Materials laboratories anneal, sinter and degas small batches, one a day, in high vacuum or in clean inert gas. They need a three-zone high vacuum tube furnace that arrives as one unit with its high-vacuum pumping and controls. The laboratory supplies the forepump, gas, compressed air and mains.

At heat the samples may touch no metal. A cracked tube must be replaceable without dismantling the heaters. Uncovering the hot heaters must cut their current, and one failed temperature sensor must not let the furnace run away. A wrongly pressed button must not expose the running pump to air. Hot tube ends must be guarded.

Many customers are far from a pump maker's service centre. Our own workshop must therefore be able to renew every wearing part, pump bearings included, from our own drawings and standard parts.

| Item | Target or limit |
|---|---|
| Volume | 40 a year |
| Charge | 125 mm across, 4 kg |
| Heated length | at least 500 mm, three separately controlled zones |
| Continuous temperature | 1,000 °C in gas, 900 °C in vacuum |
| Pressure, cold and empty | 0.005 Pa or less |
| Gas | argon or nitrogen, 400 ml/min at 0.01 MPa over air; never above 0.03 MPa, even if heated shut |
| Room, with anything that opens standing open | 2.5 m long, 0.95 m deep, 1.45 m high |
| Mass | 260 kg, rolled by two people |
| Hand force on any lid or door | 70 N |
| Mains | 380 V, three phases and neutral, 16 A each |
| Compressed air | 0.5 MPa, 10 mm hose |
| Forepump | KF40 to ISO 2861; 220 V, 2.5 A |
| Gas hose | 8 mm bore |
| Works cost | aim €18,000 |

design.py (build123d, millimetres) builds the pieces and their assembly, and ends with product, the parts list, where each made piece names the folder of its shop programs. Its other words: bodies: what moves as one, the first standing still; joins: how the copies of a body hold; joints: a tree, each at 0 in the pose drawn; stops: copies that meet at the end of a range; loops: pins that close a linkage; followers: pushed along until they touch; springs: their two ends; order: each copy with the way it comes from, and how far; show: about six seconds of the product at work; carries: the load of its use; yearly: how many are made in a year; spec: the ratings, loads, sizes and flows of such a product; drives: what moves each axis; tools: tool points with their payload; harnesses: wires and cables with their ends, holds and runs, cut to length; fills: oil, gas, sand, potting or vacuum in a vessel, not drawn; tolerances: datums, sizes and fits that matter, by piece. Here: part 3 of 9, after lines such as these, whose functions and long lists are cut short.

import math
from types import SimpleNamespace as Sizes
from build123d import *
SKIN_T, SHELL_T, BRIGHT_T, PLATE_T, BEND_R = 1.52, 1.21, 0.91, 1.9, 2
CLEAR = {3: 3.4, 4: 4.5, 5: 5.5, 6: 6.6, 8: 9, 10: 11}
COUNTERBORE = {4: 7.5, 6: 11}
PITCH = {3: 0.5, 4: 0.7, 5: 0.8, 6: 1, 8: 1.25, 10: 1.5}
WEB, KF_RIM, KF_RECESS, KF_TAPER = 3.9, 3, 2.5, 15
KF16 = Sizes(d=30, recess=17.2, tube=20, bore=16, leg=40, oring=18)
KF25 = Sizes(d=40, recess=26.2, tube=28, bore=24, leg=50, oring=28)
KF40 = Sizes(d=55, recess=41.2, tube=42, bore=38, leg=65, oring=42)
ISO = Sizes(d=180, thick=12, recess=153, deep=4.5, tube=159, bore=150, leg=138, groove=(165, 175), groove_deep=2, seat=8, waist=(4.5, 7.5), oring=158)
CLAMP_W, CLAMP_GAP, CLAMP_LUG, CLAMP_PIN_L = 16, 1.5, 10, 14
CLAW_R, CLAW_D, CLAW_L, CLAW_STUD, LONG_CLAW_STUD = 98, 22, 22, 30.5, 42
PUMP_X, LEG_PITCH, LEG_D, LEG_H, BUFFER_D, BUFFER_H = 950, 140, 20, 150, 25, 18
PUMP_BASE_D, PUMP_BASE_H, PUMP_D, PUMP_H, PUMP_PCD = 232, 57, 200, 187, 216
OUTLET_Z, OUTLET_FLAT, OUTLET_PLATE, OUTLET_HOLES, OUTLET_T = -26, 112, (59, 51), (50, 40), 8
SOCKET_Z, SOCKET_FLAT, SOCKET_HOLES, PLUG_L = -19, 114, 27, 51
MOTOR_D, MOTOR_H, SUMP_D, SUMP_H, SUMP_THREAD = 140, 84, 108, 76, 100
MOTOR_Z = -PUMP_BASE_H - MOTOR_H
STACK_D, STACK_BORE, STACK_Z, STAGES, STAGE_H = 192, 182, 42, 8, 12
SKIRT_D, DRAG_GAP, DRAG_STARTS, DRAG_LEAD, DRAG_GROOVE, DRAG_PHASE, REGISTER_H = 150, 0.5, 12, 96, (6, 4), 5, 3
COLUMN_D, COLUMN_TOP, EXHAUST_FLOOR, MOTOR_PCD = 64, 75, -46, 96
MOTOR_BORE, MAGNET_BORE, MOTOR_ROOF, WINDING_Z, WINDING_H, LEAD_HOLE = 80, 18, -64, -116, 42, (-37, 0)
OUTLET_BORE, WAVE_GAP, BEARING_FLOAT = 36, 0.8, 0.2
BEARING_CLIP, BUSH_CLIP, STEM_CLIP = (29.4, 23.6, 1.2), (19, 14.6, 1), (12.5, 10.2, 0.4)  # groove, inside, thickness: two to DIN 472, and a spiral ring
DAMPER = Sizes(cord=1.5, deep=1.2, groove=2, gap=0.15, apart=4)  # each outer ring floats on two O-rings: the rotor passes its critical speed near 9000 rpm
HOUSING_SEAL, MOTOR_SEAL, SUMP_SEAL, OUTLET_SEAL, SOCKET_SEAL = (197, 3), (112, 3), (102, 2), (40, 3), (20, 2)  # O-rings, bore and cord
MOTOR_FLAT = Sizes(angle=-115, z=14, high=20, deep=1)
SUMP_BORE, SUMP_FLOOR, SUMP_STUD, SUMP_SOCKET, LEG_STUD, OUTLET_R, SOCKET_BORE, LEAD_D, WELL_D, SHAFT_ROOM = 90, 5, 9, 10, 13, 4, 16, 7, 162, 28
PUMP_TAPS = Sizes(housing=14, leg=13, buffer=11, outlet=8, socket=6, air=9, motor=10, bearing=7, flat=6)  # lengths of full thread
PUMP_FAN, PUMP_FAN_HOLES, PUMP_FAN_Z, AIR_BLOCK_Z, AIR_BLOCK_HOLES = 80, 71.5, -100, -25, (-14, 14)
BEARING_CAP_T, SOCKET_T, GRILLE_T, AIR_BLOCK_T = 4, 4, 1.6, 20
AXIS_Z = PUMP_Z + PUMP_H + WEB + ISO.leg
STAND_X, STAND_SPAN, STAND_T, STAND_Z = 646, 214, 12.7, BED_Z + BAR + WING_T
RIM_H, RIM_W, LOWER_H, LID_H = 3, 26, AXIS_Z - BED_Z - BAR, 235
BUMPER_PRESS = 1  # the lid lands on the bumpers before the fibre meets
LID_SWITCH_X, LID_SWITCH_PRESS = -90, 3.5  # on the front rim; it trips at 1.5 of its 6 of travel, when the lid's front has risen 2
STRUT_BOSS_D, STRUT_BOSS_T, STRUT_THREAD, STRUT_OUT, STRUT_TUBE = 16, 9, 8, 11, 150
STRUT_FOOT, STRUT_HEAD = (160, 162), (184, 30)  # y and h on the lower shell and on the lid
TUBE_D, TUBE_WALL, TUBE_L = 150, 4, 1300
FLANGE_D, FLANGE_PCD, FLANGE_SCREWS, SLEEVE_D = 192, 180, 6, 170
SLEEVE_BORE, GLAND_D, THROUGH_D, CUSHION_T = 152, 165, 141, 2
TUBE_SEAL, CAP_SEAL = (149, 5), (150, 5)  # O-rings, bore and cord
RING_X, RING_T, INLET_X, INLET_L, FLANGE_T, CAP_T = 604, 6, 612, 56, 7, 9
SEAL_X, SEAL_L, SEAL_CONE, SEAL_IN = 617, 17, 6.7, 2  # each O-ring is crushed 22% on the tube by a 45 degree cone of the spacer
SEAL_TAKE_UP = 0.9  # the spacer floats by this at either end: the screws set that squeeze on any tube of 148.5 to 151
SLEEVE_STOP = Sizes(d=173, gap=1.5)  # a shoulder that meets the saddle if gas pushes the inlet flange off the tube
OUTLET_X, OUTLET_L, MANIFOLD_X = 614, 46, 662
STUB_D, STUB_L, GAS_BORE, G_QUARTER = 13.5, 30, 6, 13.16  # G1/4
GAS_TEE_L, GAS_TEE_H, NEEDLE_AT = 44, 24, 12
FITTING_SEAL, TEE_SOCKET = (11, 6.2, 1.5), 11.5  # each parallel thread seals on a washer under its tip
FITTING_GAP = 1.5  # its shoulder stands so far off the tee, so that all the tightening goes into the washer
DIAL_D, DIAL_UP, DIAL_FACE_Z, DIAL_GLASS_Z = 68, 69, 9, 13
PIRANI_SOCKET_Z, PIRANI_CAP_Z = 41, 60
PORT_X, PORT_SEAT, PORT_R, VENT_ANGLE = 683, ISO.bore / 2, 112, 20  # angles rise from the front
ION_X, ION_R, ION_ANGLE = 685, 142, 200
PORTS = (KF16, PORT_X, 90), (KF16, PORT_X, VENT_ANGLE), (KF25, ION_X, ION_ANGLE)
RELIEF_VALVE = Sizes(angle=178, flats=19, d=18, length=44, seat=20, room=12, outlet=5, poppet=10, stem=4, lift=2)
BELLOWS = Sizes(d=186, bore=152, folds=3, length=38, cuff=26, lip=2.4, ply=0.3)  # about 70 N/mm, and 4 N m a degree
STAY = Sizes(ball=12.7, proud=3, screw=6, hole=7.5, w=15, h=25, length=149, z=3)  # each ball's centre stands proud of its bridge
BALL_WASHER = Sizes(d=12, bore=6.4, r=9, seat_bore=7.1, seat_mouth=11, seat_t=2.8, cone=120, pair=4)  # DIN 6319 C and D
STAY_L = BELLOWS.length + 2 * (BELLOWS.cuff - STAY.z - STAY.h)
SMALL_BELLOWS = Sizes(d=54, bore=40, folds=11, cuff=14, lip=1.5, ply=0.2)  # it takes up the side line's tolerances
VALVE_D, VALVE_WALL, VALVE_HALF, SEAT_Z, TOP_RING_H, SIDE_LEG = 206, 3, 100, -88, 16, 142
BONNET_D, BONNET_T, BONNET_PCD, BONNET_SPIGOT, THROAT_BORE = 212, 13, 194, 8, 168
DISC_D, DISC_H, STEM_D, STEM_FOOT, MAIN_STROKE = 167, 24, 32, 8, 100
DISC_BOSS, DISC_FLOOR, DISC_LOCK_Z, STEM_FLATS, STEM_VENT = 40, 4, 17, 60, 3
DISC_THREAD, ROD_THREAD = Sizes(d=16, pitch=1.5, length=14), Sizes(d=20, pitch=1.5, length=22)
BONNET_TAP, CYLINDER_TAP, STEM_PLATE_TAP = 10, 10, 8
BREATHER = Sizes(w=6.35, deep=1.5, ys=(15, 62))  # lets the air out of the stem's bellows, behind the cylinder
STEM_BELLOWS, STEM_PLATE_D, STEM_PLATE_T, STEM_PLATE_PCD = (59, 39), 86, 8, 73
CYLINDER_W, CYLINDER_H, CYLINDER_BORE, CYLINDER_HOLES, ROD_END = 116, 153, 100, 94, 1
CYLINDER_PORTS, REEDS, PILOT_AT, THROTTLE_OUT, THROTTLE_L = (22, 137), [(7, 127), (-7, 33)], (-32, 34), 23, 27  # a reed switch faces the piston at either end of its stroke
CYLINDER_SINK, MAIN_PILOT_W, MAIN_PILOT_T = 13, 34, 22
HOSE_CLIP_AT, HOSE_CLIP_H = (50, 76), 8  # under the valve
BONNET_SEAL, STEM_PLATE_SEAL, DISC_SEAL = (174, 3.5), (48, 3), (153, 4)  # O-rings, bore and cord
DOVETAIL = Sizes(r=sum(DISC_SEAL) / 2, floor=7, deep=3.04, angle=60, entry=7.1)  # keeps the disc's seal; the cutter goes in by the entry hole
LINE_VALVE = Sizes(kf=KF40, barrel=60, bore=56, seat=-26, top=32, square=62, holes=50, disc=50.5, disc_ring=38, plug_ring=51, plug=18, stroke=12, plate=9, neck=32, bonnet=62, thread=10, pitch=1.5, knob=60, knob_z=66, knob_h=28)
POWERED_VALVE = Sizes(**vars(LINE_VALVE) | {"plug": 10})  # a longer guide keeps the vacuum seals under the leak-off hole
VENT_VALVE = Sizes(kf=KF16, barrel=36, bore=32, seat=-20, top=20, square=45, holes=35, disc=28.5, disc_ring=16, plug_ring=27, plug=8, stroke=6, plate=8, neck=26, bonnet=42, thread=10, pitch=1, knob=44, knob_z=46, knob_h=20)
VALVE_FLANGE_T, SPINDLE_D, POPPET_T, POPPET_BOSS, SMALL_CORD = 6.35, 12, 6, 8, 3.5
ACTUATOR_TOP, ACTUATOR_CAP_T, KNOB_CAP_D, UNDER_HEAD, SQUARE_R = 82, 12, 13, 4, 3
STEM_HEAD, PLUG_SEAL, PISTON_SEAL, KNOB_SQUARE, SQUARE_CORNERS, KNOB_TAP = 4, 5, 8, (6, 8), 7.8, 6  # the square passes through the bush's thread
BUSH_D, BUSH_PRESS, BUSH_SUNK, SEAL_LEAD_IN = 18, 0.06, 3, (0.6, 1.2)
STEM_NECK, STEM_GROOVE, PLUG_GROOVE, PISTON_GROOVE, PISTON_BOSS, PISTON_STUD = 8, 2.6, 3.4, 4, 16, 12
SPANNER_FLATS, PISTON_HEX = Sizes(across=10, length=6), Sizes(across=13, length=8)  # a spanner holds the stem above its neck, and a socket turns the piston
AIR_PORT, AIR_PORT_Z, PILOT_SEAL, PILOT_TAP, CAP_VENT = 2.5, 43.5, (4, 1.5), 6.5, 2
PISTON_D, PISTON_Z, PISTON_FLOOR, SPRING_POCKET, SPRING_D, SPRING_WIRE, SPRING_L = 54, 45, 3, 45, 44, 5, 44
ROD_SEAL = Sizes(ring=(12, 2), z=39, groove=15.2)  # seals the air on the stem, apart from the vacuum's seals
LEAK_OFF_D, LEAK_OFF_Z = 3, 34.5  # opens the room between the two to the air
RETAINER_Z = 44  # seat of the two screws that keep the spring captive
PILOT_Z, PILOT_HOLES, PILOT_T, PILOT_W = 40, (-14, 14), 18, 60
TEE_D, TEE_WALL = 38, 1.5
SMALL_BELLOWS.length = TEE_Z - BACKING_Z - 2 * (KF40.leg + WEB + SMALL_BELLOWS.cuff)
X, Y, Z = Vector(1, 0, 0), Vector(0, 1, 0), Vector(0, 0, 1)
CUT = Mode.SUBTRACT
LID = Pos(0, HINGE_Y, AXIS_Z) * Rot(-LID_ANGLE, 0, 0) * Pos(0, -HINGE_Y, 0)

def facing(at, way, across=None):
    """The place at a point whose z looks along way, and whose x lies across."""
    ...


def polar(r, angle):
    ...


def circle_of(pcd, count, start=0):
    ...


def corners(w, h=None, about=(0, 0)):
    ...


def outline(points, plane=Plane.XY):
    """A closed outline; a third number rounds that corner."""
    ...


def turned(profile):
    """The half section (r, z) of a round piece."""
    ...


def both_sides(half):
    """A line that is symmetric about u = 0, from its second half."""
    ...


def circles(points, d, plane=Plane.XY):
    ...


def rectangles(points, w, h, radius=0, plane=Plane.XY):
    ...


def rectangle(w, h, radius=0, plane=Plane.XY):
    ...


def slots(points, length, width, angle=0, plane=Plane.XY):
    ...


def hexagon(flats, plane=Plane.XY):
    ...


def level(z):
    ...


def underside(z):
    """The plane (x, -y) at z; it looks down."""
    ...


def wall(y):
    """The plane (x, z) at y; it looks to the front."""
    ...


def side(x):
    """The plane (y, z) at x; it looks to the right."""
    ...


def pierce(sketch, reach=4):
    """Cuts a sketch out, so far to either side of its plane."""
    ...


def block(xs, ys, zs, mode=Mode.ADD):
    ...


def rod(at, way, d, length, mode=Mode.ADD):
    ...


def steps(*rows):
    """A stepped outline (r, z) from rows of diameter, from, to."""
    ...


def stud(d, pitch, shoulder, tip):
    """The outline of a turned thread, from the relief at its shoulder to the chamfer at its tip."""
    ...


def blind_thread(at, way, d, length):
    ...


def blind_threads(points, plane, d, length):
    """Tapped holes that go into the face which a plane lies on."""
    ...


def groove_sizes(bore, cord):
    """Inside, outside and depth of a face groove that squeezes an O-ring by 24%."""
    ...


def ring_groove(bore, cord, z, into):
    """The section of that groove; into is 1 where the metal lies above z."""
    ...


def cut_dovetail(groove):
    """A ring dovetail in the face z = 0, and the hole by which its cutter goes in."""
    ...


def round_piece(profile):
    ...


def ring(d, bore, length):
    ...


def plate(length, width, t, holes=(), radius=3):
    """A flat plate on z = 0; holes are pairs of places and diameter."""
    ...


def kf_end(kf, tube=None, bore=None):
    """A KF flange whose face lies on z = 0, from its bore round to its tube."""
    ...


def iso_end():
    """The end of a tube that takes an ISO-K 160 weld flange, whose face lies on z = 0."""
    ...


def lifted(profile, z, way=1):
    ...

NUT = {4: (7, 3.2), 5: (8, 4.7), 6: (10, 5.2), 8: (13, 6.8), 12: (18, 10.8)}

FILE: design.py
def make_lid_bumper():
    return round_piece([(0, -2 * RIM_H - BUMPER_PRESS), (9.2, -2 * RIM_H - BUMPER_PRESS), (11, 0), (0, 0)])


def make_lid_switch():
    """It hangs under the rim, whose upper face is z = 0."""
    with BuildPart() as switch:
        block((-25, 25), (-8.5, 8.5), (-30, -SHELL_T))
        rod((0, 0, -SHELL_T), Z, 10, SHELL_T + 3)
        revolve(turned([(0, -14), *steps((8.2, -14, -6), (6.1, -6, 3)), (0, 3)]), Axis.Z, mode=CUT)
    return switch.part


def make_lid_switch_plunger():
    top = 2 * RIM_H + LID_SWITCH_PRESS
    return round_piece([(0, -8), *steps((8, -8, -6), (6, -6, top - 1)), (2, top), (0, top)])


def lid_point(y, h):
    """Where a point of the shut lid lies while the lid is open."""
    return (LID * Pos(0, y, h)).position


def strut_line():
    return lid_point(*STRUT_HEAD) - Vector(0, STRUT_FOOT[0], AXIS_Z - STRUT_FOOT[1])


def strut_socket(z):
    with Locations((0, 0, z)):
        Sphere(7.5)
        Sphere(5.05, mode=CUT)
    rod((-8, 0, z), X, STRUT_THREAD, 16, CUT)


def make_strut_tube():
    with BuildPart() as tube:
        revolve(turned([(0, 6), *steps((8, 6, 16), (18, 16, STRUT_TUBE), (8.1, STRUT_TUBE, STRUT_TUBE - 16), (15, STRUT_TUBE - 16, 50)), (0, 50)]), Axis.Z)
        strut_socket(0)
    return tube.part


def make_strut_rod():
    length = strut_line().length
    with BuildPart() as piston_rod:
        revolve(turned([(0, STRUT_TUBE - 24), *steps((14.9, STRUT_TUBE - 24, STRUT_TUBE - 16), (8, STRUT_TUBE - 16, length - 6)), (0, length - 6)]), Axis.Z)
        strut_socket(length)
    return piston_rod.part


def make_ball_stud():
    with BuildPart() as stud:
        revolve(turned([(0, 1 - STRUT_BOSS_T), *steps((STRUT_THREAD, 1 - STRUT_BOSS_T, 3)), (3, STRUT_OUT - 3), (0, STRUT_OUT - 3)]), Axis.Z)
        extrude(hexagon(NUT[STRUT_THREAD][0]), amount=3)
        with Locations((0, 0, STRUT_OUT)):
            Sphere(5)
    return stud.part


# ======== Tube, flanges and gas inlet: z runs outward along the tube ========


def make_quartz_tube():
    return round_piece(steps((TUBE_D, -TUBE_L / 2, TUBE_L / 2), (TUBE_D - 2 * TUBE_WALL, TUBE_L / 2, -TUBE_L / 2)))


def flange_holes():
    return circle_of(FLANGE_PCD, FLANGE_SCREWS, 90)


def make_inlet_sleeve():
    gland, shoulder = SEAL_X + SEAL_L - INLET_X, TUBE_L / 2 + CUSHION_T - INLET_X
    stop = STAND_X - STAND_T / 2 - SLEEVE_STOP.gap - INLET_X
    with BuildPart() as sleeve:
        outside = steps((FLANGE_D, 0, FLANGE_T), (SLEEVE_STOP.d, FLANGE_T, stop), (SLEEVE_D, stop, INLET_L - FLANGE_T), (FLANGE_D, INLET_L - FLANGE_T, INLET_L))
        inside = steps((THROUGH_D, INLET_L, shoulder), (SLEEVE_BORE, shoulder, gland), (GLAND_D, gland, 2))
        revolve(turned([*outside, *inside, (GLAND_D / 2 + 1, 0)]), Axis.Z)
        revolve(ring_groove(*CAP_SEAL, INLET_L, -1), Axis.Z, mode=CUT)
        pierce(circles(flange_holes(), 5), INLET_L)
    return sleeve.part


def make_pressure_ring():
    nose = SEAL_X - RING_X
    with BuildPart() as gland:
        revolve(turned(steps((FLANGE_D, 0, RING_T), (GLAND_D - 0.3, RING_T, nose), (SLEEVE_BORE, nose, 0))), Axis.Z)
        pierce(circles(flange_holes(), CLEAR[5]), RING_T)
    return gland.part


def make_seal_spacer():
    mouth, length = TUBE_D / 2 + SEAL_CONE - SEAL_TAKE_UP, SEAL_L - 2 * SEAL_TAKE_UP
    deep = mouth - SLEEVE_BORE / 2
    return round_piece([(mouth, 0), *steps((GLAND_D - 0.2, 0, length)), (mouth, length), *steps((SLEEVE_BORE, length - deep, deep))])


def make_tube_cushion():
    return ring(SLEEVE_BORE - 0.3, THROUGH_D, CUSHION_T)


def make_end_cap():
    with BuildPart() as cap:
        revolve(turned([*steps((FLANGE_D, 0, CAP_T - 1)), (FLANGE_D / 2 - 1, CAP_T), *steps((STUB_D + 0.1, CAP_T, 3), (GAS_BORE, 3, 0))]), Axis.Z)
        pierce(circles(flange_holes(), CLEAR[5]), CAP_T)
    return cap.part


def make_gas_stub():
    return round_piece(steps((STUB_D, 3 - CAP_T, STUB_L - FITTING_GAP), (G_QUARTER, STUB_L - FITTING_GAP, STUB_L + 10), (GAS_BORE, STUB_L + 10, 3 - CAP_T)))


# The gas fittings lie along z; their x points to the front and their y up.


def make_gas_tee():
    middle = GAS_TEE_L / 2
    with BuildPart() as tee:
        extrude(hexagon(17), amount=GAS_TEE_L)
        block((-10, 10), (-10, 10), (middle - 10, middle + 10))
        rod((0, 0, middle), Y, 18, GAS_TEE_H)
        rod((0, 0, 0), Z, GAS_BORE, GAS_TEE_L, CUT)
        rod((0, 0, middle), Y, 5, GAS_TEE_H, CUT)
        rod((0, GAS_TEE_H, middle), -Y, 14, TEE_SOCKET, CUT)
        for z in (0, GAS_TEE_L):
            pierce(circles([(0, 0)], G_QUARTER, level(z)), TEE_SOCKET)
    return tee.part


def make_fitting_seal():
    return ring(*FITTING_SEAL)


def make_needle_valve():
    with BuildPart() as valve:
        block((-9, 9), (-9, 9), (2, 2 * NEEDLE_AT - 2))
        barbs = [point for z in (44, 51, 58) for point in ((3.6, z), (4.3, z))]
        revolve(turned([(0, -10), *steps((G_QUARTER, -10, FITTING_GAP), (15, FITTING_GAP, 34), (11, 34, 40)), (3.6, 40), *barbs, (3.4, 65), (0, 65)]), Axis.Z)
        extrude(hexagon(16, level(24)), amount=9)
        extrude(hexagon(14, Plane(facing((9, 0, NEEDLE_AT), X))), amount=16)
        rod((0, 0, -10), Z, 4, 75, CUT)
        rod((-3, 0, NEEDLE_AT), X, 6, 28, CUT)
    return valve.part


def make_needle_stem():
    with BuildPart() as stem:
        rod((0, 0, -3), Z, 6, 48)
        rod((0, -30, 45), Y, 9, 50)
    return stem.part


def make_dial_gauge():
    """Its face looks along z, and its socket down y."""
    r = DIAL_D / 2
    with BuildPart() as gauge:
        revolve(turned([(0, -14), (r - 3, -14, 2), (r - 3, 7), (r, 7), (r, 15, 3), (r - 6, 15), (r - 6, DIAL_FACE_Z), (0, DIAL_FACE_Z)]), Axis.Z)
        rod((0, r - 4, 0), Y, 5, 8)
        rod((0, 7 - r, 0), -Y, 9, 7, CUT)
    return gauge.part


def make_dial_socket():
    with BuildPart() as socket:
        revolve(turned([*steps((3, 10, -10), (14, -10, 0), (9, 0, DIAL_UP - 17 - DIAL_D / 2)), (0, DIAL_UP - 17 - DIAL_D / 2), (0, 10)]), Axis.Z)
        extrude(hexagon(14, level(3)), amount=6)
        rod((0, 0, 0), Z, 3, 10, CUT)
    return socket.part


def make_dial_pointer():
    with BuildPart() as pointer:
        rod((0, 0, 0), Z, 6, 3)
        extrude(outline([polar(22, 112), polar(13, 283), polar(13, 301)], level(2)), amount=0.6)
    return pointer.part


def make_dial_glass():
    return ring(DIAL_D - 12, 0, 1.5)


def make_dial_face():
    with BuildPart() as dial:
        revolve(turned(steps((DIAL_D - 12, 0, 1), (6, 1, 0))), Axis.Z)
        with Locations((0, 0, 1)), PolarLocations(23, 26, -45, 270, endpoint=True):
            Box(4, 0.6, 0.6, mode=CUT)
    return dial.part


def make_outlet_sleeve():
    lip = SEAL_X - OUTLET_X
    with BuildPart() as sleeve:
        outside = [(SLEEVE_D / 2 - 1, 0), *steps((SLEEVE_D, 1, OUTLET_L - FLANGE_T), (FLANGE_D, OUTLET_L - FLANGE_T, OUTLET_L))]
        revolve(turned([*outside, (GLAND_D / 2 + 1, OUTLET_L), *steps((GLAND_D, OUTLET_L - 2, lip), (SLEEVE_BORE, lip, 0))]), Axis.Z)
        pierce(circles(flange_holes(), CLEAR[5]), OUTLET_L)
    return sleeve.part

def make_weld_flange():
    """ISO-K 160; its tube is welded into the socket from inside."""
    floor, (low, high) = ISO.thick - ISO.groove_deep, ISO.waist
    outside = steps((ISO.d, 0, low), (ISO.d - 3, low, high), (ISO.d, high, ISO.thick), (ISO.groove[1], ISO.thick, floor), (ISO.groove[0], floor, ISO.thick))
    return round_piece([*outside, *steps((ISO.tube + 0.1, ISO.thick, ISO.seat), (ISO.bore, ISO.seat, ISO.deep), (ISO.recess, ISO.deep, 0))])


def manifold_face_x():
    return PUMP_X - ISO.leg - 2 * WEB - 2 * BELLOWS.cuff - BELLOWS.length


def make_manifold():
    """Its nose presses the outlet seals; its x points to the rear and its y up."""
    nose, shoulder, face = SEAL_X + SEAL_L - MANIFOLD_X, TUBE_L / 2 + CUSHION_T - MANIFOLD_X, manifold_face_x() - MANIFOLD_X
    with BuildPart() as manifold:
        outside = [(ISO.tube / 2, FLANGE_T), *steps((FLANGE_D, FLANGE_T, 0), (GLAND_D - 0.3, 0, nose))]
        inside = [*steps((SLEEVE_BORE, nose, shoulder), (THROUGH_D, shoulder, 0)), (ISO.bore / 2, FLANGE_T)]
        revolve(turned([*lifted(iso_end(), face, -1), *outside, *inside]), Axis.Z)
        pierce(circles(flange_holes(), 5), FLANGE_T)
        for kf, x, angle in PORTS:
            way = Vector(*polar(1, 180 - angle))
            rod(Z * (x - MANIFOLD_X), way, kf.tube, PORT_R, CUT)
        rod(Z * (PORT_X - MANIFOLD_X), Vector(*polar(1, 180 - RELIEF_VALVE.angle)), STUB_D + 0.1, PORT_R, CUT)
    return manifold.part


def make_relief_valve():
    """Its G1/4 socket screws on a gas stub. Its own spring, and the air while the tube is empty, press the poppet on the seat."""
    v = RELIEF_VALVE
    roof, guide = v.seat + 2 * v.outlet, v.length - 3
    with BuildPart() as valve:
        extrude(hexagon(v.flats), amount=TEE_SOCKET + 3)
        revolve(turned([(0, 0), (v.d / 2, 0), (v.d / 2, v.length, 1.5), (0, v.length)]), Axis.Z)
        revolve(turned([(0, 0), *steps((G_QUARTER, 0, TEE_SOCKET), (GAS_BORE, TEE_SOCKET, v.seat), (v.room, v.seat, roof), (v.stem + 0.1, roof, guide)), (0, guide)]), Axis.Z, mode=CUT)
        pierce(circles([(0, v.seat + v.outlet)], v.outlet, Plane.XZ), v.d)
    return valve.part


def make_relief_poppet():
    return round_piece([(0, 0), *steps((RELIEF_VALVE.poppet, 0, 3), (RELIEF_VALVE.stem, 3, 19)), (0, 19)])


def kf_stub(kf, length):
    tube = kf.tube - 0.1
    return round_piece([*kf_end(kf, tube), (tube / 2, length), (kf.bore / 2, length)])


def make_small_port():
    return kf_stub(KF16, PORT_R - PORT_SEAT)


def make_ion_port():
    return kf_stub(KF25, ION_R - PORT_SEAT)


def make_foreline_stub():
    return kf_stub(KF40, 18)


def make_pirani_head():
    return round_piece([*kf_end(KF16), (KF16.tube / 2, 10), (15, 12), *steps((32, 13, PIRANI_SOCKET_Z), (34, PIRANI_SOCKET_Z, PIRANI_CAP_Z)), (0, PIRANI_CAP_Z), (0, 38), (KF16.bore / 2, 38)])


def make_pirani_socket():
    return ring(36, 34, PIRANI_CAP_Z - PIRANI_SOCKET_Z)


def make_pirani_cap():
    return round_piece([(0, 0), (20.5, 0, 1), (20, 26, 6), (14, 37, 5), *steps((6, 37, 39)), (0, 39)])


def make_ion_head():
    return round_piece([*kf_end(KF25), (KF25.tube / 2, 12), *steps((34, 14, 70), (38, 70, 100)), (0, 100), (0, 60), (KF25.bore / 2, 60)])


def bellows(d, bore, length, folds):
    pitch = length / folds
    crest, gap = pitch / 4, pitch / 60
    root, valleys = d / 2 - crest - gap, [(k + 0.5) * pitch for k in range(folds)]
    grooves = [point for z in valleys for point in ((d / 2, z - gap / 2, crest), (root, z - gap / 2), (root, z + gap / 2), (d / 2, z + gap / 2, crest))]
    return round_piece([(d / 2, 0), *grooves, (d / 2, length), *steps((bore, length, 0))])


def make_large_bellows():
    return bellows(BELLOWS.d, BELLOWS.bore, BELLOWS.length, BELLOWS.folds)


def make_small_bellows():
    return bellows(SMALL_BELLOWS.d, SMALL_BELLOWS.bore, SMALL_BELLOWS.length, SMALL_BELLOWS.folds)


def bellows_cuff(flange, size):
    """A flange whose lip is laser-welded to the crest of the last fold."""
    tube, bore, back = flange[-1][0], flange[0][0], size.cuff - size.lip
    return round_piece([*flange, (tube, back), (size.d / 2, back, 0.7 * size.lip), (size.d / 2, size.cuff), (bore, size.cuff)])


def make_large_cuff():
    return bellows_cuff(iso_end(), BELLOWS)


def make_small_cuff():
    return bellows_cuff(kf_end(KF40), SMALL_BELLOWS)


def make_stay_bridge():
    with BuildPart() as bridge:
        extrude(rectangle(STAY.length, STAY.w), amount=STAY.h)
        Hole(STAY.hole / 2)
        with Locations((0, 0, STAY.h + STAY.proud)):
            Sphere(STAY.ball / 2, mode=CUT)
    return bridge.part


def make_stay_sleeve():
    """Its ball ends are lapped into the bridges' seats, and burnished with dry molybdenum disulphide."""
    with BuildPart() as sleeve:
        with BuildSketch(Plane.XZ):
            SlotCenterToCenter(STAY_L - 2 * STAY.proud, STAY.ball, rotation=90)
            with Locations((CLEAR[STAY.screw] / 2, 0)):
                Rectangle(STAY.ball, 2 * STAY_L, align=(Align.MIN, Align.CENTER), mode=Mode.INTERSECT)
        revolve(axis=Axis.Z)
    return sleeve.part


def seat_cone_z(d):
    """The height at which a conical seat has that diameter."""
    return BALL_WASHER.seat_t - (BALL_WASHER.seat_mouth - d) / 2 / math.tan(math.radians(BALL_WASHER.cone / 2))


def make_conical_seat():
    w = BALL_WASHER
    return round_piece([*steps((w.d, 0, w.seat_t)), (w.seat_mouth / 2, w.seat_t), *steps((w.seat_bore, seat_cone_z(w.seat_bore), 0))])


def make_spherical_washer():
    """It shares its seat's origin."""
    w = BALL_WASHER
    with BuildPart() as washer:
        revolve(turned(steps((w.d, 0, w.pair), (w.bore, w.pair, 0))), Axis.Z)
        with Locations((0, 0, seat_cone_z(0) + w.r / math.sin(math.radians(w.cone / 2)))):
            Sphere(w.r, mode=Mode.INTERSECT)
    return washer.part


# Rings and clamps have their origin midway between the two flanges.


def centring_ring(lip, web, bore):
    half = WEB / 2
    return round_piece([*steps((lip, -half - 2, -half)), (web / 2 + 0.6, -half), (web / 2, 0), (web / 2 + 0.6, half), *steps((lip, half, half + 2), (bore, half + 2, -half - 2))])


def make_kf_ring(kf):
    return centring_ring(kf.recess - 0.2, kf.oring, kf.bore - 1)


def make_iso_ring():
    return centring_ring(ISO.recess - 0.3, ISO.oring, ISO.bore - 2)


def clamp_sizes(kf):
    """Radii of a KF clamp: outside, hinge pin, wing screw."""
    return kf.d / 2 + 5.5, kf.d / 2 + 11, kf.d / 2 + 11


def clamp_half(kf, hand):
    outside, _, screw = clamp_sizes(kf)
    bore, root, slope = kf.tube / 2 + 2, kf.d / 2 + 2.2, math.tan(math.radians(KF_TAPER))
    flanks = [(r, WEB / 2 + KF_RIM + (kf.d / 2 - r) * slope) for r in (bore, root)]
    with BuildPart() as half:
        revolve(turned([(bore, -CLAMP_W / 2), (outside, -CLAMP_W / 2, 2), (outside, CLAMP_W / 2, 2), (bore, CLAMP_W / 2), *flanks, *lifted(flanks, 0, -1)[::-1]]), Axis.Z)
        block((-kf.d, kf.d), (hand * CLAMP_GAP, -hand * kf.d), (-CLAMP_W, CLAMP_W), CUT)
        block((root + 0.5, screw + 6), (hand * CLAMP_GAP, hand * CLAMP_LUG), (-7, 7))
        pierce(circles([(screw, 0)], 5 if hand > 0 else CLEAR[5], Plane.XZ), CLAMP_LUG)
    return half.part


def clamp_knuckle(kf, hand, plane):
    outside, pin, _ = clamp_sizes(kf)
    return outline([(-pin - 4.5, -hand * 4.5, 4), (-pin + 4.5, -hand * 4.5, 4), (-pin + 4.5, hand * CLAMP_GAP), (2.5 - outside, hand * CLAMP_GAP), polar(outside - 2.5, 180 - hand * 24), (-pin - 4.5, hand * 6, 4)], plane)


def make_clamp_fork(kf):
    with BuildPart() as half:
        add(clamp_half(kf, 1))
        for z in (-CLAMP_PIN_L / 2, CLAMP_PIN_L / 2 - 4):
            extrude(clamp_knuckle(kf, 1, level(z)), amount=4)
        pierce(circles([(-clamp_sizes(kf)[1], 0)], 4), CLAMP_W)
    return half.part


def make_clamp_tongue(kf):
    with BuildPart() as half:
        add(clamp_half(kf, -1))
        extrude(clamp_knuckle(kf, -1, Plane.XY), amount=2.9, both=True)
        pierce(circles([(-clamp_sizes(kf)[1], 0)], 4.1), CLAMP_W)
    return half.part


def make_wing_screw():
    with BuildPart() as screw:
        revolve(turned([(0, -22), *steps((5, -22, 0), (9, 0, 18)), (0, 18)]), Axis.Z)
        extrude(outline(both_sides([(3, 11), (13, 19, 3), (10, 27, 3), (2, 18)]), Plane.YZ), amount=1.2, both=True)
    return screw.part


def claw_jaw(hand):
    """A jaw about the bolt's axis, z; its tooth hooks into the groove of the flange that lies toward -x."""
    back, groove = WEB / 2 + ISO.thick, [d / 2 - CLAW_R for d in ISO.groove]
    with BuildPart() as jaw:
        extrude(outline([(groove[0] + 0.3, -6), (-4, -CLAW_D / 2), (9, -CLAW_D / 2, 8), (9, CLAW_D / 2, 8), (-4, CLAW_D / 2), (groove[0] + 0.3, 6)], level(hand * 0.5)), amount=hand * (CLAW_L - 0.5))
        block((-CLAW_D, ISO.d / 2 + 0.5 - CLAW_R), (-CLAW_D, CLAW_D), (0, hand * (back + 0.3)), CUT)
        block((groove[0] + 0.3, groove[1] - 0.5), (-5, 5), (hand * (back - ISO.groove_deep), hand * (back + 1)))
    return jaw.part


def make_claw_bolt(length):
    with BuildPart() as bolt:
        add(claw_jaw(-1))
        rod((0, 0, -1), Z, 8, length + 1)
    return bolt.part


def make_claw_jaw():
    with BuildPart() as jaw:
        add(claw_jaw(1))
        rod((0, 0, 0), Z, 8.4, CLAW_L, CUT)
    return jaw.part


# ======== Main valve: the origin is where its two axes cross ========


def make_valve_shell():
    with BuildPart() as shell:
        revolve(turned(steps((VALVE_D, SEAT_Z - 4, VALVE_HALF - TOP_RING_H), (VALVE_D - 2 * VALVE_WALL, VALVE_HALF - TOP_RING_H, SEAT_Z - 4))), Axis.Z)
        rod((0, 0, 0), -X, ISO.bore, VALVE_D, CUT)
        rod((0, 0, 0), X, KF40.bore, VALVE_D, CUT)
    return shell.part


def make_valve_seat():
    plate_rows = steps((VALVE_D, -VALVE_HALF + 1, SEAT_Z - 4), (VALVE_D - 2 * VALVE_WALL - 0.2, SEAT_Z - 4, SEAT_Z))
    return round_piece([*lifted(iso_end(), -ISO.leg), (ISO.tube / 2, -VALVE_HALF), (VALVE_D / 2 - 1, -VALVE_HALF), *plate_rows, (ISO.bore / 2, SEAT_Z)])


def bonnet_screws():
    return circle_of(BONNET_PCD, 8, 22.5)


def make_valve_top_ring():
    under = VALVE_HALF - TOP_RING_H
    with BuildPart() as top:
        revolve(turned(steps((VALVE_D - 2 * VALVE_WALL - 0.2, under - 4, under), (VALVE_D, under, VALVE_HALF), (THROAT_BORE, VALVE_HALF, under - 4))), Axis.Z)
        revolve(ring_groove(*BONNET_SEAL, VALVE_HALF, -1), Axis.Z, mode=CUT)
        blind_threads(bonnet_screws(), level(VALVE_HALF), 6, BONNET_TAP)
    return top.part


def branch(flange, leg, body_d):
    """A flanged branch along z, saddled to a body whose axis lies along x at z = leg."""
    tube, bore = flange[-1][0], flange[0][0]
    with BuildPart() as neck:
        revolve(turned([*flange, (tube, leg - 2), (bore, leg - 2)]), Axis.Z)
        pierce(circles([(0, leg)], body_d, Plane.YZ), 2 * tube)
    return neck.part


def make_valve_neck():
    return branch(iso_end(), ISO.leg, VALVE_D)


def make_valve_side_port():
    return branch(kf_end(KF40), SIDE_LEG, VALVE_D)


def make_valve_bonnet():
    with BuildPart() as bonnet:
        revolve(turned([*steps((THROAT_BORE - 0.3, -BONNET_SPIGOT, 0), (BONNET_D, 0, BONNET_T - 1)), (BONNET_D / 2 - 1, BONNET_T), *steps((STEM_D + 2, BONNET_T, -BONNET_SPIGOT))]), Axis.Z)
        with Locations(*[(x, y, BONNET_T) for x, y in bonnet_screws()]):
            CounterBoreHole(CLEAR[6] / 2, COUNTERBORE[6] / 2, BONNET_T / 2)
        blind_threads(corners(CYLINDER_HOLES), level(BONNET_T), 10, CYLINDER_TAP)
        pierce(slots([(0, sum(BREATHER.ys) / 2)], BREATHER.ys[1] - BREATHER.ys[0] + BREATHER.w, BREATHER.w, 90, level(BONNET_T)), BREATHER.deep)
        blind_threads(circle_of(STEM_PLATE_PCD, 6), underside(-BONNET_SPIGOT), 5, STEM_PLATE_TAP)
    return bonnet.part


def make_stem_plate():
    with BuildPart() as flange:
        revolve(turned(steps((STEM_PLATE_D, -STEM_PLATE_T, 0), (STEM_D + 2, 0, -STEM_PLATE_T))), Axis.Z)
        revolve(ring_groove(*STEM_PLATE_SEAL, 0, -1), Axis.Z, mode=CUT)
        pierce(circles(circle_of(STEM_PLATE_PCD, 6), CLEAR[5]), STEM_PLATE_T)
    return flange.part


def stem_bellows_span():
    return SEAT_Z + DISC_H + STEM_FOOT, VALVE_HALF - BONNET_SPIGOT - STEM_PLATE_T


def make_stem_bellows():
    low, high = stem_bellows_span()
    return ring(*STEM_BELLOWS, high - low)


def make_main_stem():
    top, d = ROD_END - SEAT_Z - DISC_H, STEM_BELLOWS[0] + 9
    lower, upper = stud(DISC_THREAD.d, DISC_THREAD.pitch, 0, -DISC_THREAD.length), stud(ROD_THREAD.d, ROD_THREAD.pitch, top, top + ROD_THREAD.length)
    with BuildPart() as stem:
        revolve(turned([(0, -DISC_THREAD.length), *lower[::-1], *steps((d, 0, STEM_FOOT), (STEM_D, STEM_FOOT, top)), *upper, (0, top + ROD_THREAD.length)]), Axis.Z)
        pierce(rectangles([(way * STEM_FLATS, 0) for way in (-1, 1)], STEM_FLATS, d), STEM_FOOT)  # spanner flats
        rod((0, 0, -DISC_THREAD.length), Z, STEM_VENT, DISC_THREAD.length + STEM_FOOT, CUT)  # vents the disc's blind thread
        rod((0, 0, STEM_FOOT / 2), X, STEM_VENT, STEM_FLATS, CUT)
    return stem.part


def make_main_disc():
    socket = steps((DISC_THREAD.d, DISC_H, DISC_FLOOR + 3), (DISC_THREAD.d - DISC_THREAD.pitch, DISC_FLOOR + 3, DISC_FLOOR))
    with BuildPart() as disc:
        revolve(turned([(0, 0), *steps((DISC_D, 0, 9), (DISC_BOSS, 13, DISC_H)), *socket, (0, DISC_FLOOR)]), Axis.Z)
        cut_dovetail(DOVETAIL)
        rod((0, 0, DISC_LOCK_Z), X, 4, DISC_BOSS / 2, CUT)
    return disc.part


def make_air_cylinder():
    top = CYLINDER_H - 12
    with BuildPart() as barrel:
        extrude(rectangle(CYLINDER_W, CYLINDER_W, 7), amount=CYLINDER_H)
        for turn in (0, 180, 270):
            face = Plane(Rot(0, 0, turn))
            pierce(rectangles([(x, -CYLINDER_W / 2) for x, _ in REEDS], 5, 10, plane=face), CYLINDER_H)
            pierce(rectangles([(x, -CYLINDER_W / 2) for x in (-29, 29)], 3, 3, plane=face), CYLINDER_H)
        rod((0, 0, top), -Z, CYLINDER_BORE, MAIN_STROKE + 24, CUT)
        rod((0, 0, 0), Z, STEM_D + 0.1, top, CUT)
        with Locations(*[(x, y, CYLINDER_H) for x, y in corners(CYLINDER_HOLES)]):
            CounterBoreHole(CLEAR[10] / 2, 8.75, CYLINDER_SINK)
        pierce(circles([(0, z) for z in CYLINDER_PORTS], G_QUARTER, side(CYLINDER_W / 2)), 7)
        pierce(circles(pilot_screws(), 4, wall(CYLINDER_W / 2)), 10)
    return barrel.part


def make_cylinder_rod():
    top = VALVE_HALF + BONNET_T + CYLINDER_H - 12 - MAIN_STROKE - ROD_END
    return round_piece([(0, 25), *steps((20, 25, 0), (STEM_D, 0, top - 22), (CYLINDER_BORE - 0.1, top - 22, top)), (0, top)])


def make_throttle():
    """A banjo flow control; its hose leaves along x."""
    with BuildPart() as fitting:
        revolve(turned([(0, -6), *steps((G_QUARTER, -6, 0), (19, 0, 14), (22, 14, 35), (17, 35, 39)), (0, 39)]), Axis.Z)
        rod((0, 0, THROTTLE_OUT), X, 11, 18)
        rod((17, 0, THROTTLE_OUT), X, 14, THROTTLE_L - 17)
    return fitting.part


def make_reed_switch():
    with BuildPart() as switch:
        block((-2.5, 2.5), (-11, 11), (-5, 2))
        rod((0, 6, 2), Z, 4, 1.5)
    return switch.part


def pilot_screws():
    return [(PILOT_AT[0] + u, PILOT_AT[1] + v) for u, v in ((11, -22), (11, 22))]


def make_main_pilot():
    """It lies on the cylinder's rear face, y = 0: inlet to the left, two outlets to the right, coil on top."""
    half, middle = MAIN_PILOT_W / 2, MAIN_PILOT_T / 2
    with BuildPart() as pilot:
        block((-half, half), (0, MAIN_PILOT_T), (-30, 38))
        block((-14, 14), (0, MAIN_PILOT_T), (38, 80))
        rod((-half, middle, 0), -X, 12, 22)
        for z in (-9, 9):
            rod((half, middle, z), X, 12, 16)
        pierce(circles([(x - PILOT_AT[0], z - PILOT_AT[1]) for x, z in pilot_screws()], CLEAR[4], Plane.XZ), MAIN_PILOT_T)
    return pilot.part


def make_hose_clip():
    with BuildPart() as clip:
        extrude(rectangle(14, 14, 2), amount=1.5)
        extrude(outline(both_sides([(4.5, 0), (4.5, HOSE_CLIP_H + 4.5, 4)]), Plane.YZ), amount=4, both=True)
        pierce(circles([(0, HOSE_CLIP_H)], 6, Plane.YZ))
    return clip.part


def make_silencer():
    return round_piece([(0, 0), *steps((12, 0, 8)), (3.5, 13), (0, 13)])


# ======== Small angle valves: z runs along the stem, and the side port looks along x ========


def valve_barrel(v):
    kf, shoulder = v.kf, v.top - VALVE_FLANGE_T
    with BuildPart() as barrel:
        outside = [(kf.tube / 2, v.seat - 9), *steps((v.barrel, v.seat - 3, shoulder), (v.barrel - 1.1, shoulder, v.top))]
        revolve(turned([*lifted(kf_end(kf), -kf.leg), *outside, (v.bore / 2 + 0.5, v.top), *steps((v.bore, v.top - 1.5, v.seat)), (kf.bore / 2, v.seat)]), Axis.Z)
        rod((0, 0, 0), X, kf.bore, v.barrel, CUT)
    return barrel.part


def valve_flange(v):
    return plate(v.square, v.square, VALVE_FLANGE_T, [([(0, 0)], v.barrel - 1), (corners(v.holes), 4)])


def disc_dovetail(v):
    """The seal is stretched on its inner wall, behind a mouth narrower than the cord, and so leaves the seat with the disc."""
    return Sizes(r=(v.disc_ring + SMALL_CORD + 1) / 2, floor=6, deep=2.55, angle=60, entry=6.1)


def valve_disc(v):
    """The stem's head swivels in its boss, under a retaining ring."""
    top, head = POPPET_T + POPPET_BOSS, POPPET_T + STEM_HEAD + 0.1
    groove = head + STEM_CLIP[2] + 0.1
    with BuildPart() as disc:
        pocket = steps((SPINDLE_D + 0.1, top, groove), (STEM_CLIP[0], groove, head), (SPINDLE_D + 0.1, head, POPPET_T))
        revolve(turned([(0, 0), *steps((v.disc, 0, POPPET_T), (20, POPPET_T, top)), *pocket, (0, POPPET_T)]), Axis.Z)
        cut_dovetail(disc_dovetail(v))
    return disc.part


def stem_seals(v):
    return v.plug + 3, v.plug + 8


def neck_top(v):
    return v.seat + POPPET_T + STEM_HEAD + STEM_NECK


def stem_foot(v, top):
    """A stem's head, neck and two seal grooves, up to its shoulder."""
    foot, d, half = v.seat + POPPET_T, SPINDLE_D - 0.06, STEM_GROOVE / 2
    head, neck = foot + STEM_HEAD, neck_top(v)
    grooves = [point for z in stem_seals(v) for point in ((d / 2, z - half), *steps((8.7, z - half, z + half)), (d / 2, z + half))]
    return [(0, foot), *steps((d, foot, head), (7, head, neck)), (d / 2, neck), *grooves, (d / 2, top)]


def bonnet_plug(v):
    """The spigot that enters the barrel, with its seal groove."""
    d, z, half = v.bore - 0.1, v.top - PLUG_SEAL, PLUG_GROOVE / 2
    return turned([(0, v.plug), *steps((22, v.plug, v.top - 9), (d, v.top - 9, z - half), (v.bore - 3.9, z - half, z + half), (d, z + half, v.top)), (0, v.top)])


def stem_bore(v, top):
    """From its lead-in for the stem's seals."""
    wider, long = SEAL_LEAD_IN
    return [(0, v.plug), (SPINDLE_D / 2 + wider, v.plug), *steps((SPINDLE_D, v.plug + long, top))]


def bush_z(v):
    return v.plug + 14 + v.stroke


def bush_length(v):
    return v.bonnet - BUSH_SUNK - bush_z(v)


def hand_stem(v):
    shoulder, top = bush_z(v) - v.stroke, v.knob_z + KNOB_SQUARE[1]
    with BuildPart() as stem:
        revolve(turned([*stem_foot(v, shoulder), *stud(v.thread, v.pitch, shoulder, v.knob_z), (0, v.knob_z)]), Axis.Z)
        with BuildSketch(level(v.knob_z)):
            Rectangle(KNOB_SQUARE[0], KNOB_SQUARE[0])
            Circle(SQUARE_CORNERS / 2, mode=Mode.INTERSECT)
        extrude(amount=KNOB_SQUARE[1])
        blind_thread((0, 0, top), -Z, 3, KNOB_TAP)
    return stem.part


def hand_bonnet(v):
    """A circlip over the bush takes the stem's thrust."""
    clip = v.bonnet - BUSH_SUNK
    groove = clip + BUSH_CLIP[2] + 0.1
    with BuildPart() as bonnet:
        extrude(rectangle(v.square, v.square, SQUARE_R, level(v.top)), amount=v.plate)
        revolve(bonnet_plug(v), Axis.Z)
        revolve(turned([(0, v.top + v.plate), (v.neck / 2 + 4, v.top + v.plate), *steps((v.neck, v.top + v.plate + 4, v.bonnet)), (0, v.bonnet)]), Axis.Z)
        revolve(turned([*stem_bore(v, bush_z(v)), *steps((BUSH_D, bush_z(v), clip), (BUSH_CLIP[0], clip, groove), (BUSH_D, groove, v.bonnet)), (0, v.bonnet)]), Axis.Z, mode=CUT)
        with Locations(*[(x, y, v.top + v.plate) for x, y in corners(v.holes)]):
            CounterBoreHole(CLEAR[4] / 2, COUNTERBORE[4] / 2, v.plate - UNDER_HEAD)
    return bonnet.part


def stem_bush(v):
    length = bush_length(v)
    return round_piece([(BUSH_D / 2 - 0.5, 0), *steps((BUSH_D + BUSH_PRESS, 1, length), (v.thread, length, 0))])


def lobed_knob(v):
    r = v.knob / 2
    with BuildPart() as knob:
        revolve(turned([(0, 0), (0.6 * r, 0), (r, 0.15 * v.knob_h, 2), (r, 0.75 * v.knob_h, 3), (0.5 * r, v.knob_h), (0, v.knob_h)]), Axis.Z)
        pierce(circles(circle_of(2.56 * r, 7, 0), 0.8 * r), v.knob_h)
        pierce(rectangle(KNOB_SQUARE[0] + 0.15, KNOB_SQUARE[0] + 0.15), KNOB_SQUARE[1] + 0.3)
        with Locations((0, 0, v.knob_h)):
            CounterBoreHole(CLEAR[3] / 2, KNOB_CAP_D / 2, v.knob_h - KNOB_SQUARE[1] - 4)
    return knob.part


def make_line_barrel():
    return valve_barrel(LINE_VALVE)


def make_line_port():
    return branch(kf_end(KF40), KF40.leg, LINE_VALVE.barrel)


def make_line_flange():
    return valve_flange(LINE_VALVE)


def make_line_disc():
    return valve_disc(LINE_VALVE)


def make_hand_stem():
    return hand_stem(LINE_VALVE)


def make_hand_bonnet():
    return hand_bonnet(LINE_VALVE)


def make_hand_bush():
    return stem_bush(LINE_VALVE)


def make_handwheel():
    return lobed_knob(LINE_VALVE)


def make_vent_barrel():
    return valve_barrel(VENT_VALVE)


def make_vent_port():
    return branch(kf_end(KF16), KF16.leg, VENT_VALVE.barrel)


def make_vent_flange():
    return valve_flange(VENT_VALVE)


def make_vent_disc():
    return valve_disc(VENT_VALVE)


def make_vent_stem():
    return hand_stem(VENT_VALVE)


def make_vent_bonnet():
    return hand_bonnet(VENT_VALVE)


def make_vent_bush():
    return stem_bush(VENT_VALVE)


def make_vent_knob():
    return lobed_knob(VENT_VALVE)


def make_piston_stem():
    """Its flats stay below the guide and the seals."""
    v, across = POWERED_VALVE, SPANNER_FLATS.across
    with BuildPart() as stem:
        revolve(turned([*stem_foot(v, PISTON_Z), *stud(8, PITCH[8], PISTON_Z, PISTON_Z + PISTON_STUD), (0, PISTON_Z + PISTON_STUD)]), Axis.Z)
        extrude(rectangles([(-across, 0), (across, 0)], across, SPINDLE_D, plane=level(neck_top(v))), amount=SPANNER_FLATS.length, mode=CUT)
    return stem.part


def actuator_screws():
    """Two corners fix the actuator to the valve."""
    return corners(LINE_VALVE.holes)[::3]


def retaining_screws():
    """The other two hold the cap from beneath, where they can't be reached while the actuator is on the valve."""
    return corners(LINE_VALVE.holes)[1:3]


def make_actuator_housing():
    v, floor = POWERED_VALVE, PISTON_Z - 3
    low, high = ROD_SEAL.z - STEM_GROOVE / 2, ROD_SEAL.z + STEM_GROOVE / 2
    with BuildPart() as housing:
        extrude(rectangle(v.square, v.square, SQUARE_R, level(v.top)), amount=ACTUATOR_TOP - v.top)
        revolve(bonnet_plug(v), Axis.Z)
        bores = steps((ROD_SEAL.groove, low, high), (SPINDLE_D, high, floor), (PISTON_D, floor, ACTUATOR_TOP - 2))
        revolve(turned([*stem_bore(v, low), *bores, (PISTON_D / 2 + 0.8, ACTUATOR_TOP), (0, ACTUATOR_TOP)]), Axis.Z, mode=CUT)
        pierce(circles(corners(v.holes), CLEAR[4]), ACTUATOR_TOP)
        pierce(circles(retaining_screws(), COUNTERBORE[4], level(v.top)), RETAINER_Z - v.top)
        pierce(circles([(0, AIR_PORT_Z)], AIR_PORT, side(-v.square / 2)), 8)  # air under the piston
        rod((0, 0, LEAK_OFF_Z), X, LEAK_OFF_D, v.square / 2, CUT)
        for y in PILOT_HOLES:
            blind_thread((-v.square / 2, y, PILOT_Z - 2), X, 3, PILOT_TAP)
    return housing.part


def make_actuator_piston():
    d, high = PISTON_D - 0.1, ACTUATOR_TOP - LINE_VALVE.stroke - PISTON_Z
    low, top = PISTON_SEAL - PISTON_GROOVE / 2, PISTON_SEAL + PISTON_GROOVE / 2
    collar = PISTON_STUD - PISTON_HEX.length
    with BuildPart() as piston:
        revolve(turned([(0, 0), *steps((d, 0, low), (PISTON_D - 5, low, top), (d, top, high), (SPRING_POCKET, high, PISTON_FLOOR), (PISTON_BOSS, PISTON_FLOOR, collar)), (0, collar)]), Axis.Z)
        extrude(hexagon(PISTON_HEX.across, level(collar)), amount=PISTON_HEX.length)
        pierce(circles([(0, 0)], 8), PISTON_STUD)
    return piston.part


def make_actuator_spring():
    return ring(SPRING_D, SPRING_D - 2 * SPRING_WIRE, SPRING_L)


def make_actuator_cap():
    """Its two threads are longer than the spring's preload, so the retaining screws draw it down and let it up."""
    v = LINE_VALVE
    with BuildPart() as cap:
        extrude(rectangle(v.square, v.square, SQUARE_R), amount=ACTUATOR_CAP_T)
        rod((0, 0, 0), Z, SPRING_POCKET, PISTON_Z + PISTON_FLOOR + SPRING_L - ACTUATOR_TOP, CUT)
        rod((0, 0, 0), Z, CAP_VENT, ACTUATOR_CAP_T, CUT)  # vents the spring's room
        with Locations(*[(x, y, ACTUATOR_CAP_T) for x, y in actuator_screws()]):
            CounterBoreHole(CLEAR[4] / 2, COUNTERBORE[4] / 2, ACTUATOR_CAP_T - UNDER_HEAD)
        pierce(circles(retaining_screws(), 4), ACTUATOR_CAP_T)
    return cap.part


def line_pilot():
    """It lies on the actuator, z = 0; its x runs along the stem."""
    with BuildPart() as pilot:
        extrude(rectangles([(4, 0)], 24, PILOT_W, 1), amount=PILOT_T)
        with Locations(*[(-2, y, PILOT_T) for y in PILOT_HOLES]):
            CounterBoreHole(CLEAR[3] / 2, 3, 4)
        rod((AIR_PORT_Z - PILOT_Z, 0, 0), Z, *groove_sizes(*PILOT_SEAL)[1:], CUT)
    return pilot.part


def make_roughing_pilot():
    with BuildPart() as pilot:
        add(line_pilot())
        block((-34, -8), (-10, 10), (1, PILOT_T + 1))
        block((-40, -34), (-8, 8), (2, PILOT_T))
        rod((16, 0, PILOT_T / 2), X, 11, 12)
        rod((-24, -10, PILOT_T / 2), -Y, 11, 16)
    return pilot.part


def make_backing_pilot():
    with BuildPart() as pilot:
        add(line_pilot())
        block((-6, 14), (-PILOT_W / 2 - 26, -PILOT_W / 2), (0, PILOT_T))
        rod((7, PILOT_W / 2, PILOT_T / 2), Y, 12, 12)
    return pilot.part


def make_tee_run():
    flange = kf_end(KF40, TEE_D, TEE_D - 2 * TEE_WALL)
    with BuildPart() as run:
        revolve(turned([*lifted(flange, -KF40.leg), *lifted(flange, KF40.leg, -1)[::-1]]), Axis.Z)
        rod((0, 0, 0), X, TEE_D - 2 * TEE_WALL - 1, TEE_D, CUT)
    return run.part


def make_tee_branch():
    return branch(kf_end(KF40, TEE_D - 1, TEE_D - 2 * TEE_WALL - 1), KF40.leg, TEE_D)


# ======== Turbomolecular pump: the origin is on its axis, at the top of the base ring ========


def pump_screws():
    return circle_of(PUMP_PCD, 8, 22.5)


def make_pump_housing():
    stack_top = STACK_Z + STAGES * STAGE_H + WAVE_GAP
    with BuildPart() as housing:
        outside = [(ISO.tube / 2, 155), (PUMP_D / 2 - 12, 154), *steps((PUMP_D, 143, 39)), (PUMP_D / 2 + 4, 38), *steps((PUMP_BASE_D, 29, 0))]
        inside = [(STACK_D / 2 + 0.5, 0), *steps((STACK_D, 1, stack_top), (STACK_BORE, stack_top, stack_top + 3)), (ISO.bore / 2, 149)]
        revolve(turned([*lifted(iso_end(), PUMP_H, -1), *outside, *inside]), Axis.Z)
        blind_threads(pump_screws(), underside(0), 8, PUMP_TAPS.housing)
    return housing.part

def make_pump_base():
    with BuildPart() as base:
        outside = [(PUMP_BASE_D / 2 - 1, -PUMP_BASE_H), *steps((PUMP_BASE_D, 1 - PUMP_BASE_H, -1)), (PUMP_BASE_D / 2 - 1, 0)]
        revolve(turned([*outside, *steps((STACK_D - 0.1, 0, REGISTER_H), (WELL_D, REGISTER_H, EXHAUST_FLOOR), (COLUMN_D, EXHAUST_FLOOR, -PUMP_BASE_H))]), Axis.Z)
        revolve(ring_groove(*HOUSING_SEAL, 0, -1), Axis.Z, mode=CUT)
        block((OUTLET_FLAT, PUMP_D), (-PUMP_D, PUMP_D), (-PUMP_BASE_H, 0), CUT)
        block((-SOCKET_FLAT, -PUMP_D), (-PUMP_D, PUMP_D), (-PUMP_BASE_H, 0), CUT)
        block((-PUMP_D, PUMP_D), (SOCKET_FLAT, PUMP_D), (-PUMP_BASE_H, 0), CUT)
        rod((OUTLET_FLAT, 0, OUTLET_Z), -X, OUTLET_BORE, 40, CUT)
        blind_threads(corners(*OUTLET_HOLES, about=(0, OUTLET_Z)), side(OUTLET_FLAT), 4, PUMP_TAPS.outlet)
        rod((-SOCKET_FLAT, 0, SOCKET_Z), X, SOCKET_BORE, 40, CUT)
        blind_threads(corners(SOCKET_HOLES), Plane(facing((-SOCKET_FLAT, 0, SOCKET_Z), -X)), 3, PUMP_TAPS.socket)
        blind_threads([(x, 0) for x in AIR_BLOCK_HOLES], Plane(facing((0, SOCKET_FLAT, AIR_BLOCK_Z), Y)), 4, PUMP_TAPS.air)
        pierce(circles(pump_screws(), CLEAR[8]), PUMP_BASE_H)
        blind_threads(corners(LEG_PITCH), underside(-PUMP_BASE_H), 8, PUMP_TAPS.leg)
        pierce(circles(circle_of(MOTOR_PCD, 4, 45), CLEAR[6]), PUMP_BASE_H)
        pierce(circles([LEAD_HOLE], LEAD_D), PUMP_BASE_H)
    return base.part


def make_pump_outlet():
    length = SIDE_LEG - OUTLET_FLAT
    with BuildPart() as outlet:
        extrude(rectangle(*OUTLET_PLATE, OUTLET_R), amount=OUTLET_T)
        Hole(KF40.tube / 2)
        revolve(turned([*lifted(kf_end(KF40, bore=OUTLET_BORE), length, -1), (KF40.tube / 2, 0), (OUTLET_BORE / 2, 0)]), Axis.Z)
        revolve(ring_groove(*OUTLET_SEAL, 0, 1), Axis.Z, mode=CUT)
        pierce(circles(corners(*OUTLET_HOLES), CLEAR[4]), OUTLET_T)
    return outlet.part


def make_pump_socket():
    with BuildPart() as socket:
        extrude(rectangle(35, 35, 3), amount=SOCKET_T)
        revolve(turned([(0, -8), *steps((15, -8, 0), (27, 0, 16)), (0, 16)]), Axis.Z)
        revolve(ring_groove(*SOCKET_SEAL, 0, 1), Axis.Z, mode=CUT)
        pierce(circles(corners(SOCKET_HOLES), CLEAR[3]))
    return socket.part


def make_pump_plug():
    with BuildPart() as plug:
        revolve(turned([(0, 16), *steps((27, 16, 8), (32, 8, 13), (30.5, 13, 15), (32, 15, 21)), (14, 22), (12, 40), *steps((19, 40, PLUG_L)), (0, PLUG_L)]), Axis.Z)
        extrude(rectangle(12, 30, 3, level(42)), amount=8)
    return plug.part


def fin_floors(fins, z):
    return [z + fins.first + k * fins.pitch for k in range(fins.count)]


def fin_grooves(d, fins, bottom):
    return [point for z in fin_floors(fins, bottom) for point in ((d / 2, z), *steps((d - 2 * fins.deep, z, z + fins.width)), (d / 2, z + fins.width))]


def motor_flat():
    """A tapped pad for the user's bonding lead, its x up; the pump's own earth comes by its cable."""
    return Plane(facing((*polar(MOTOR_D / 2 - MOTOR_FLAT.deep, MOTOR_FLAT.angle), MOTOR_Z + MOTOR_FLAT.z), (*polar(1, MOTOR_FLAT.angle), 0), Z))


def damper_zs(bearing, z):
    """Heights of the two damping rings round a bearing that stands on z, from the top."""
    return [z + (bearing[3] + way * DAMPER.apart) / 2 for way in (1, -1)]


def damped_seat(bearing, z, top, bottom):
    """The bore round that bearing, from top to bottom, with the grooves of its damping rings."""
    bore, root, half = bearing[2] / 2 + DAMPER.gap, bearing[2] + 2 * DAMPER.deep, DAMPER.groove / 2
    grooves = [point for h in damper_zs(bearing, z) for point in ((bore, h + half), *steps((root, h + half, h - half)), (bore, h - half))]
    return [(bore, top), *grooves, (bore, bottom)]
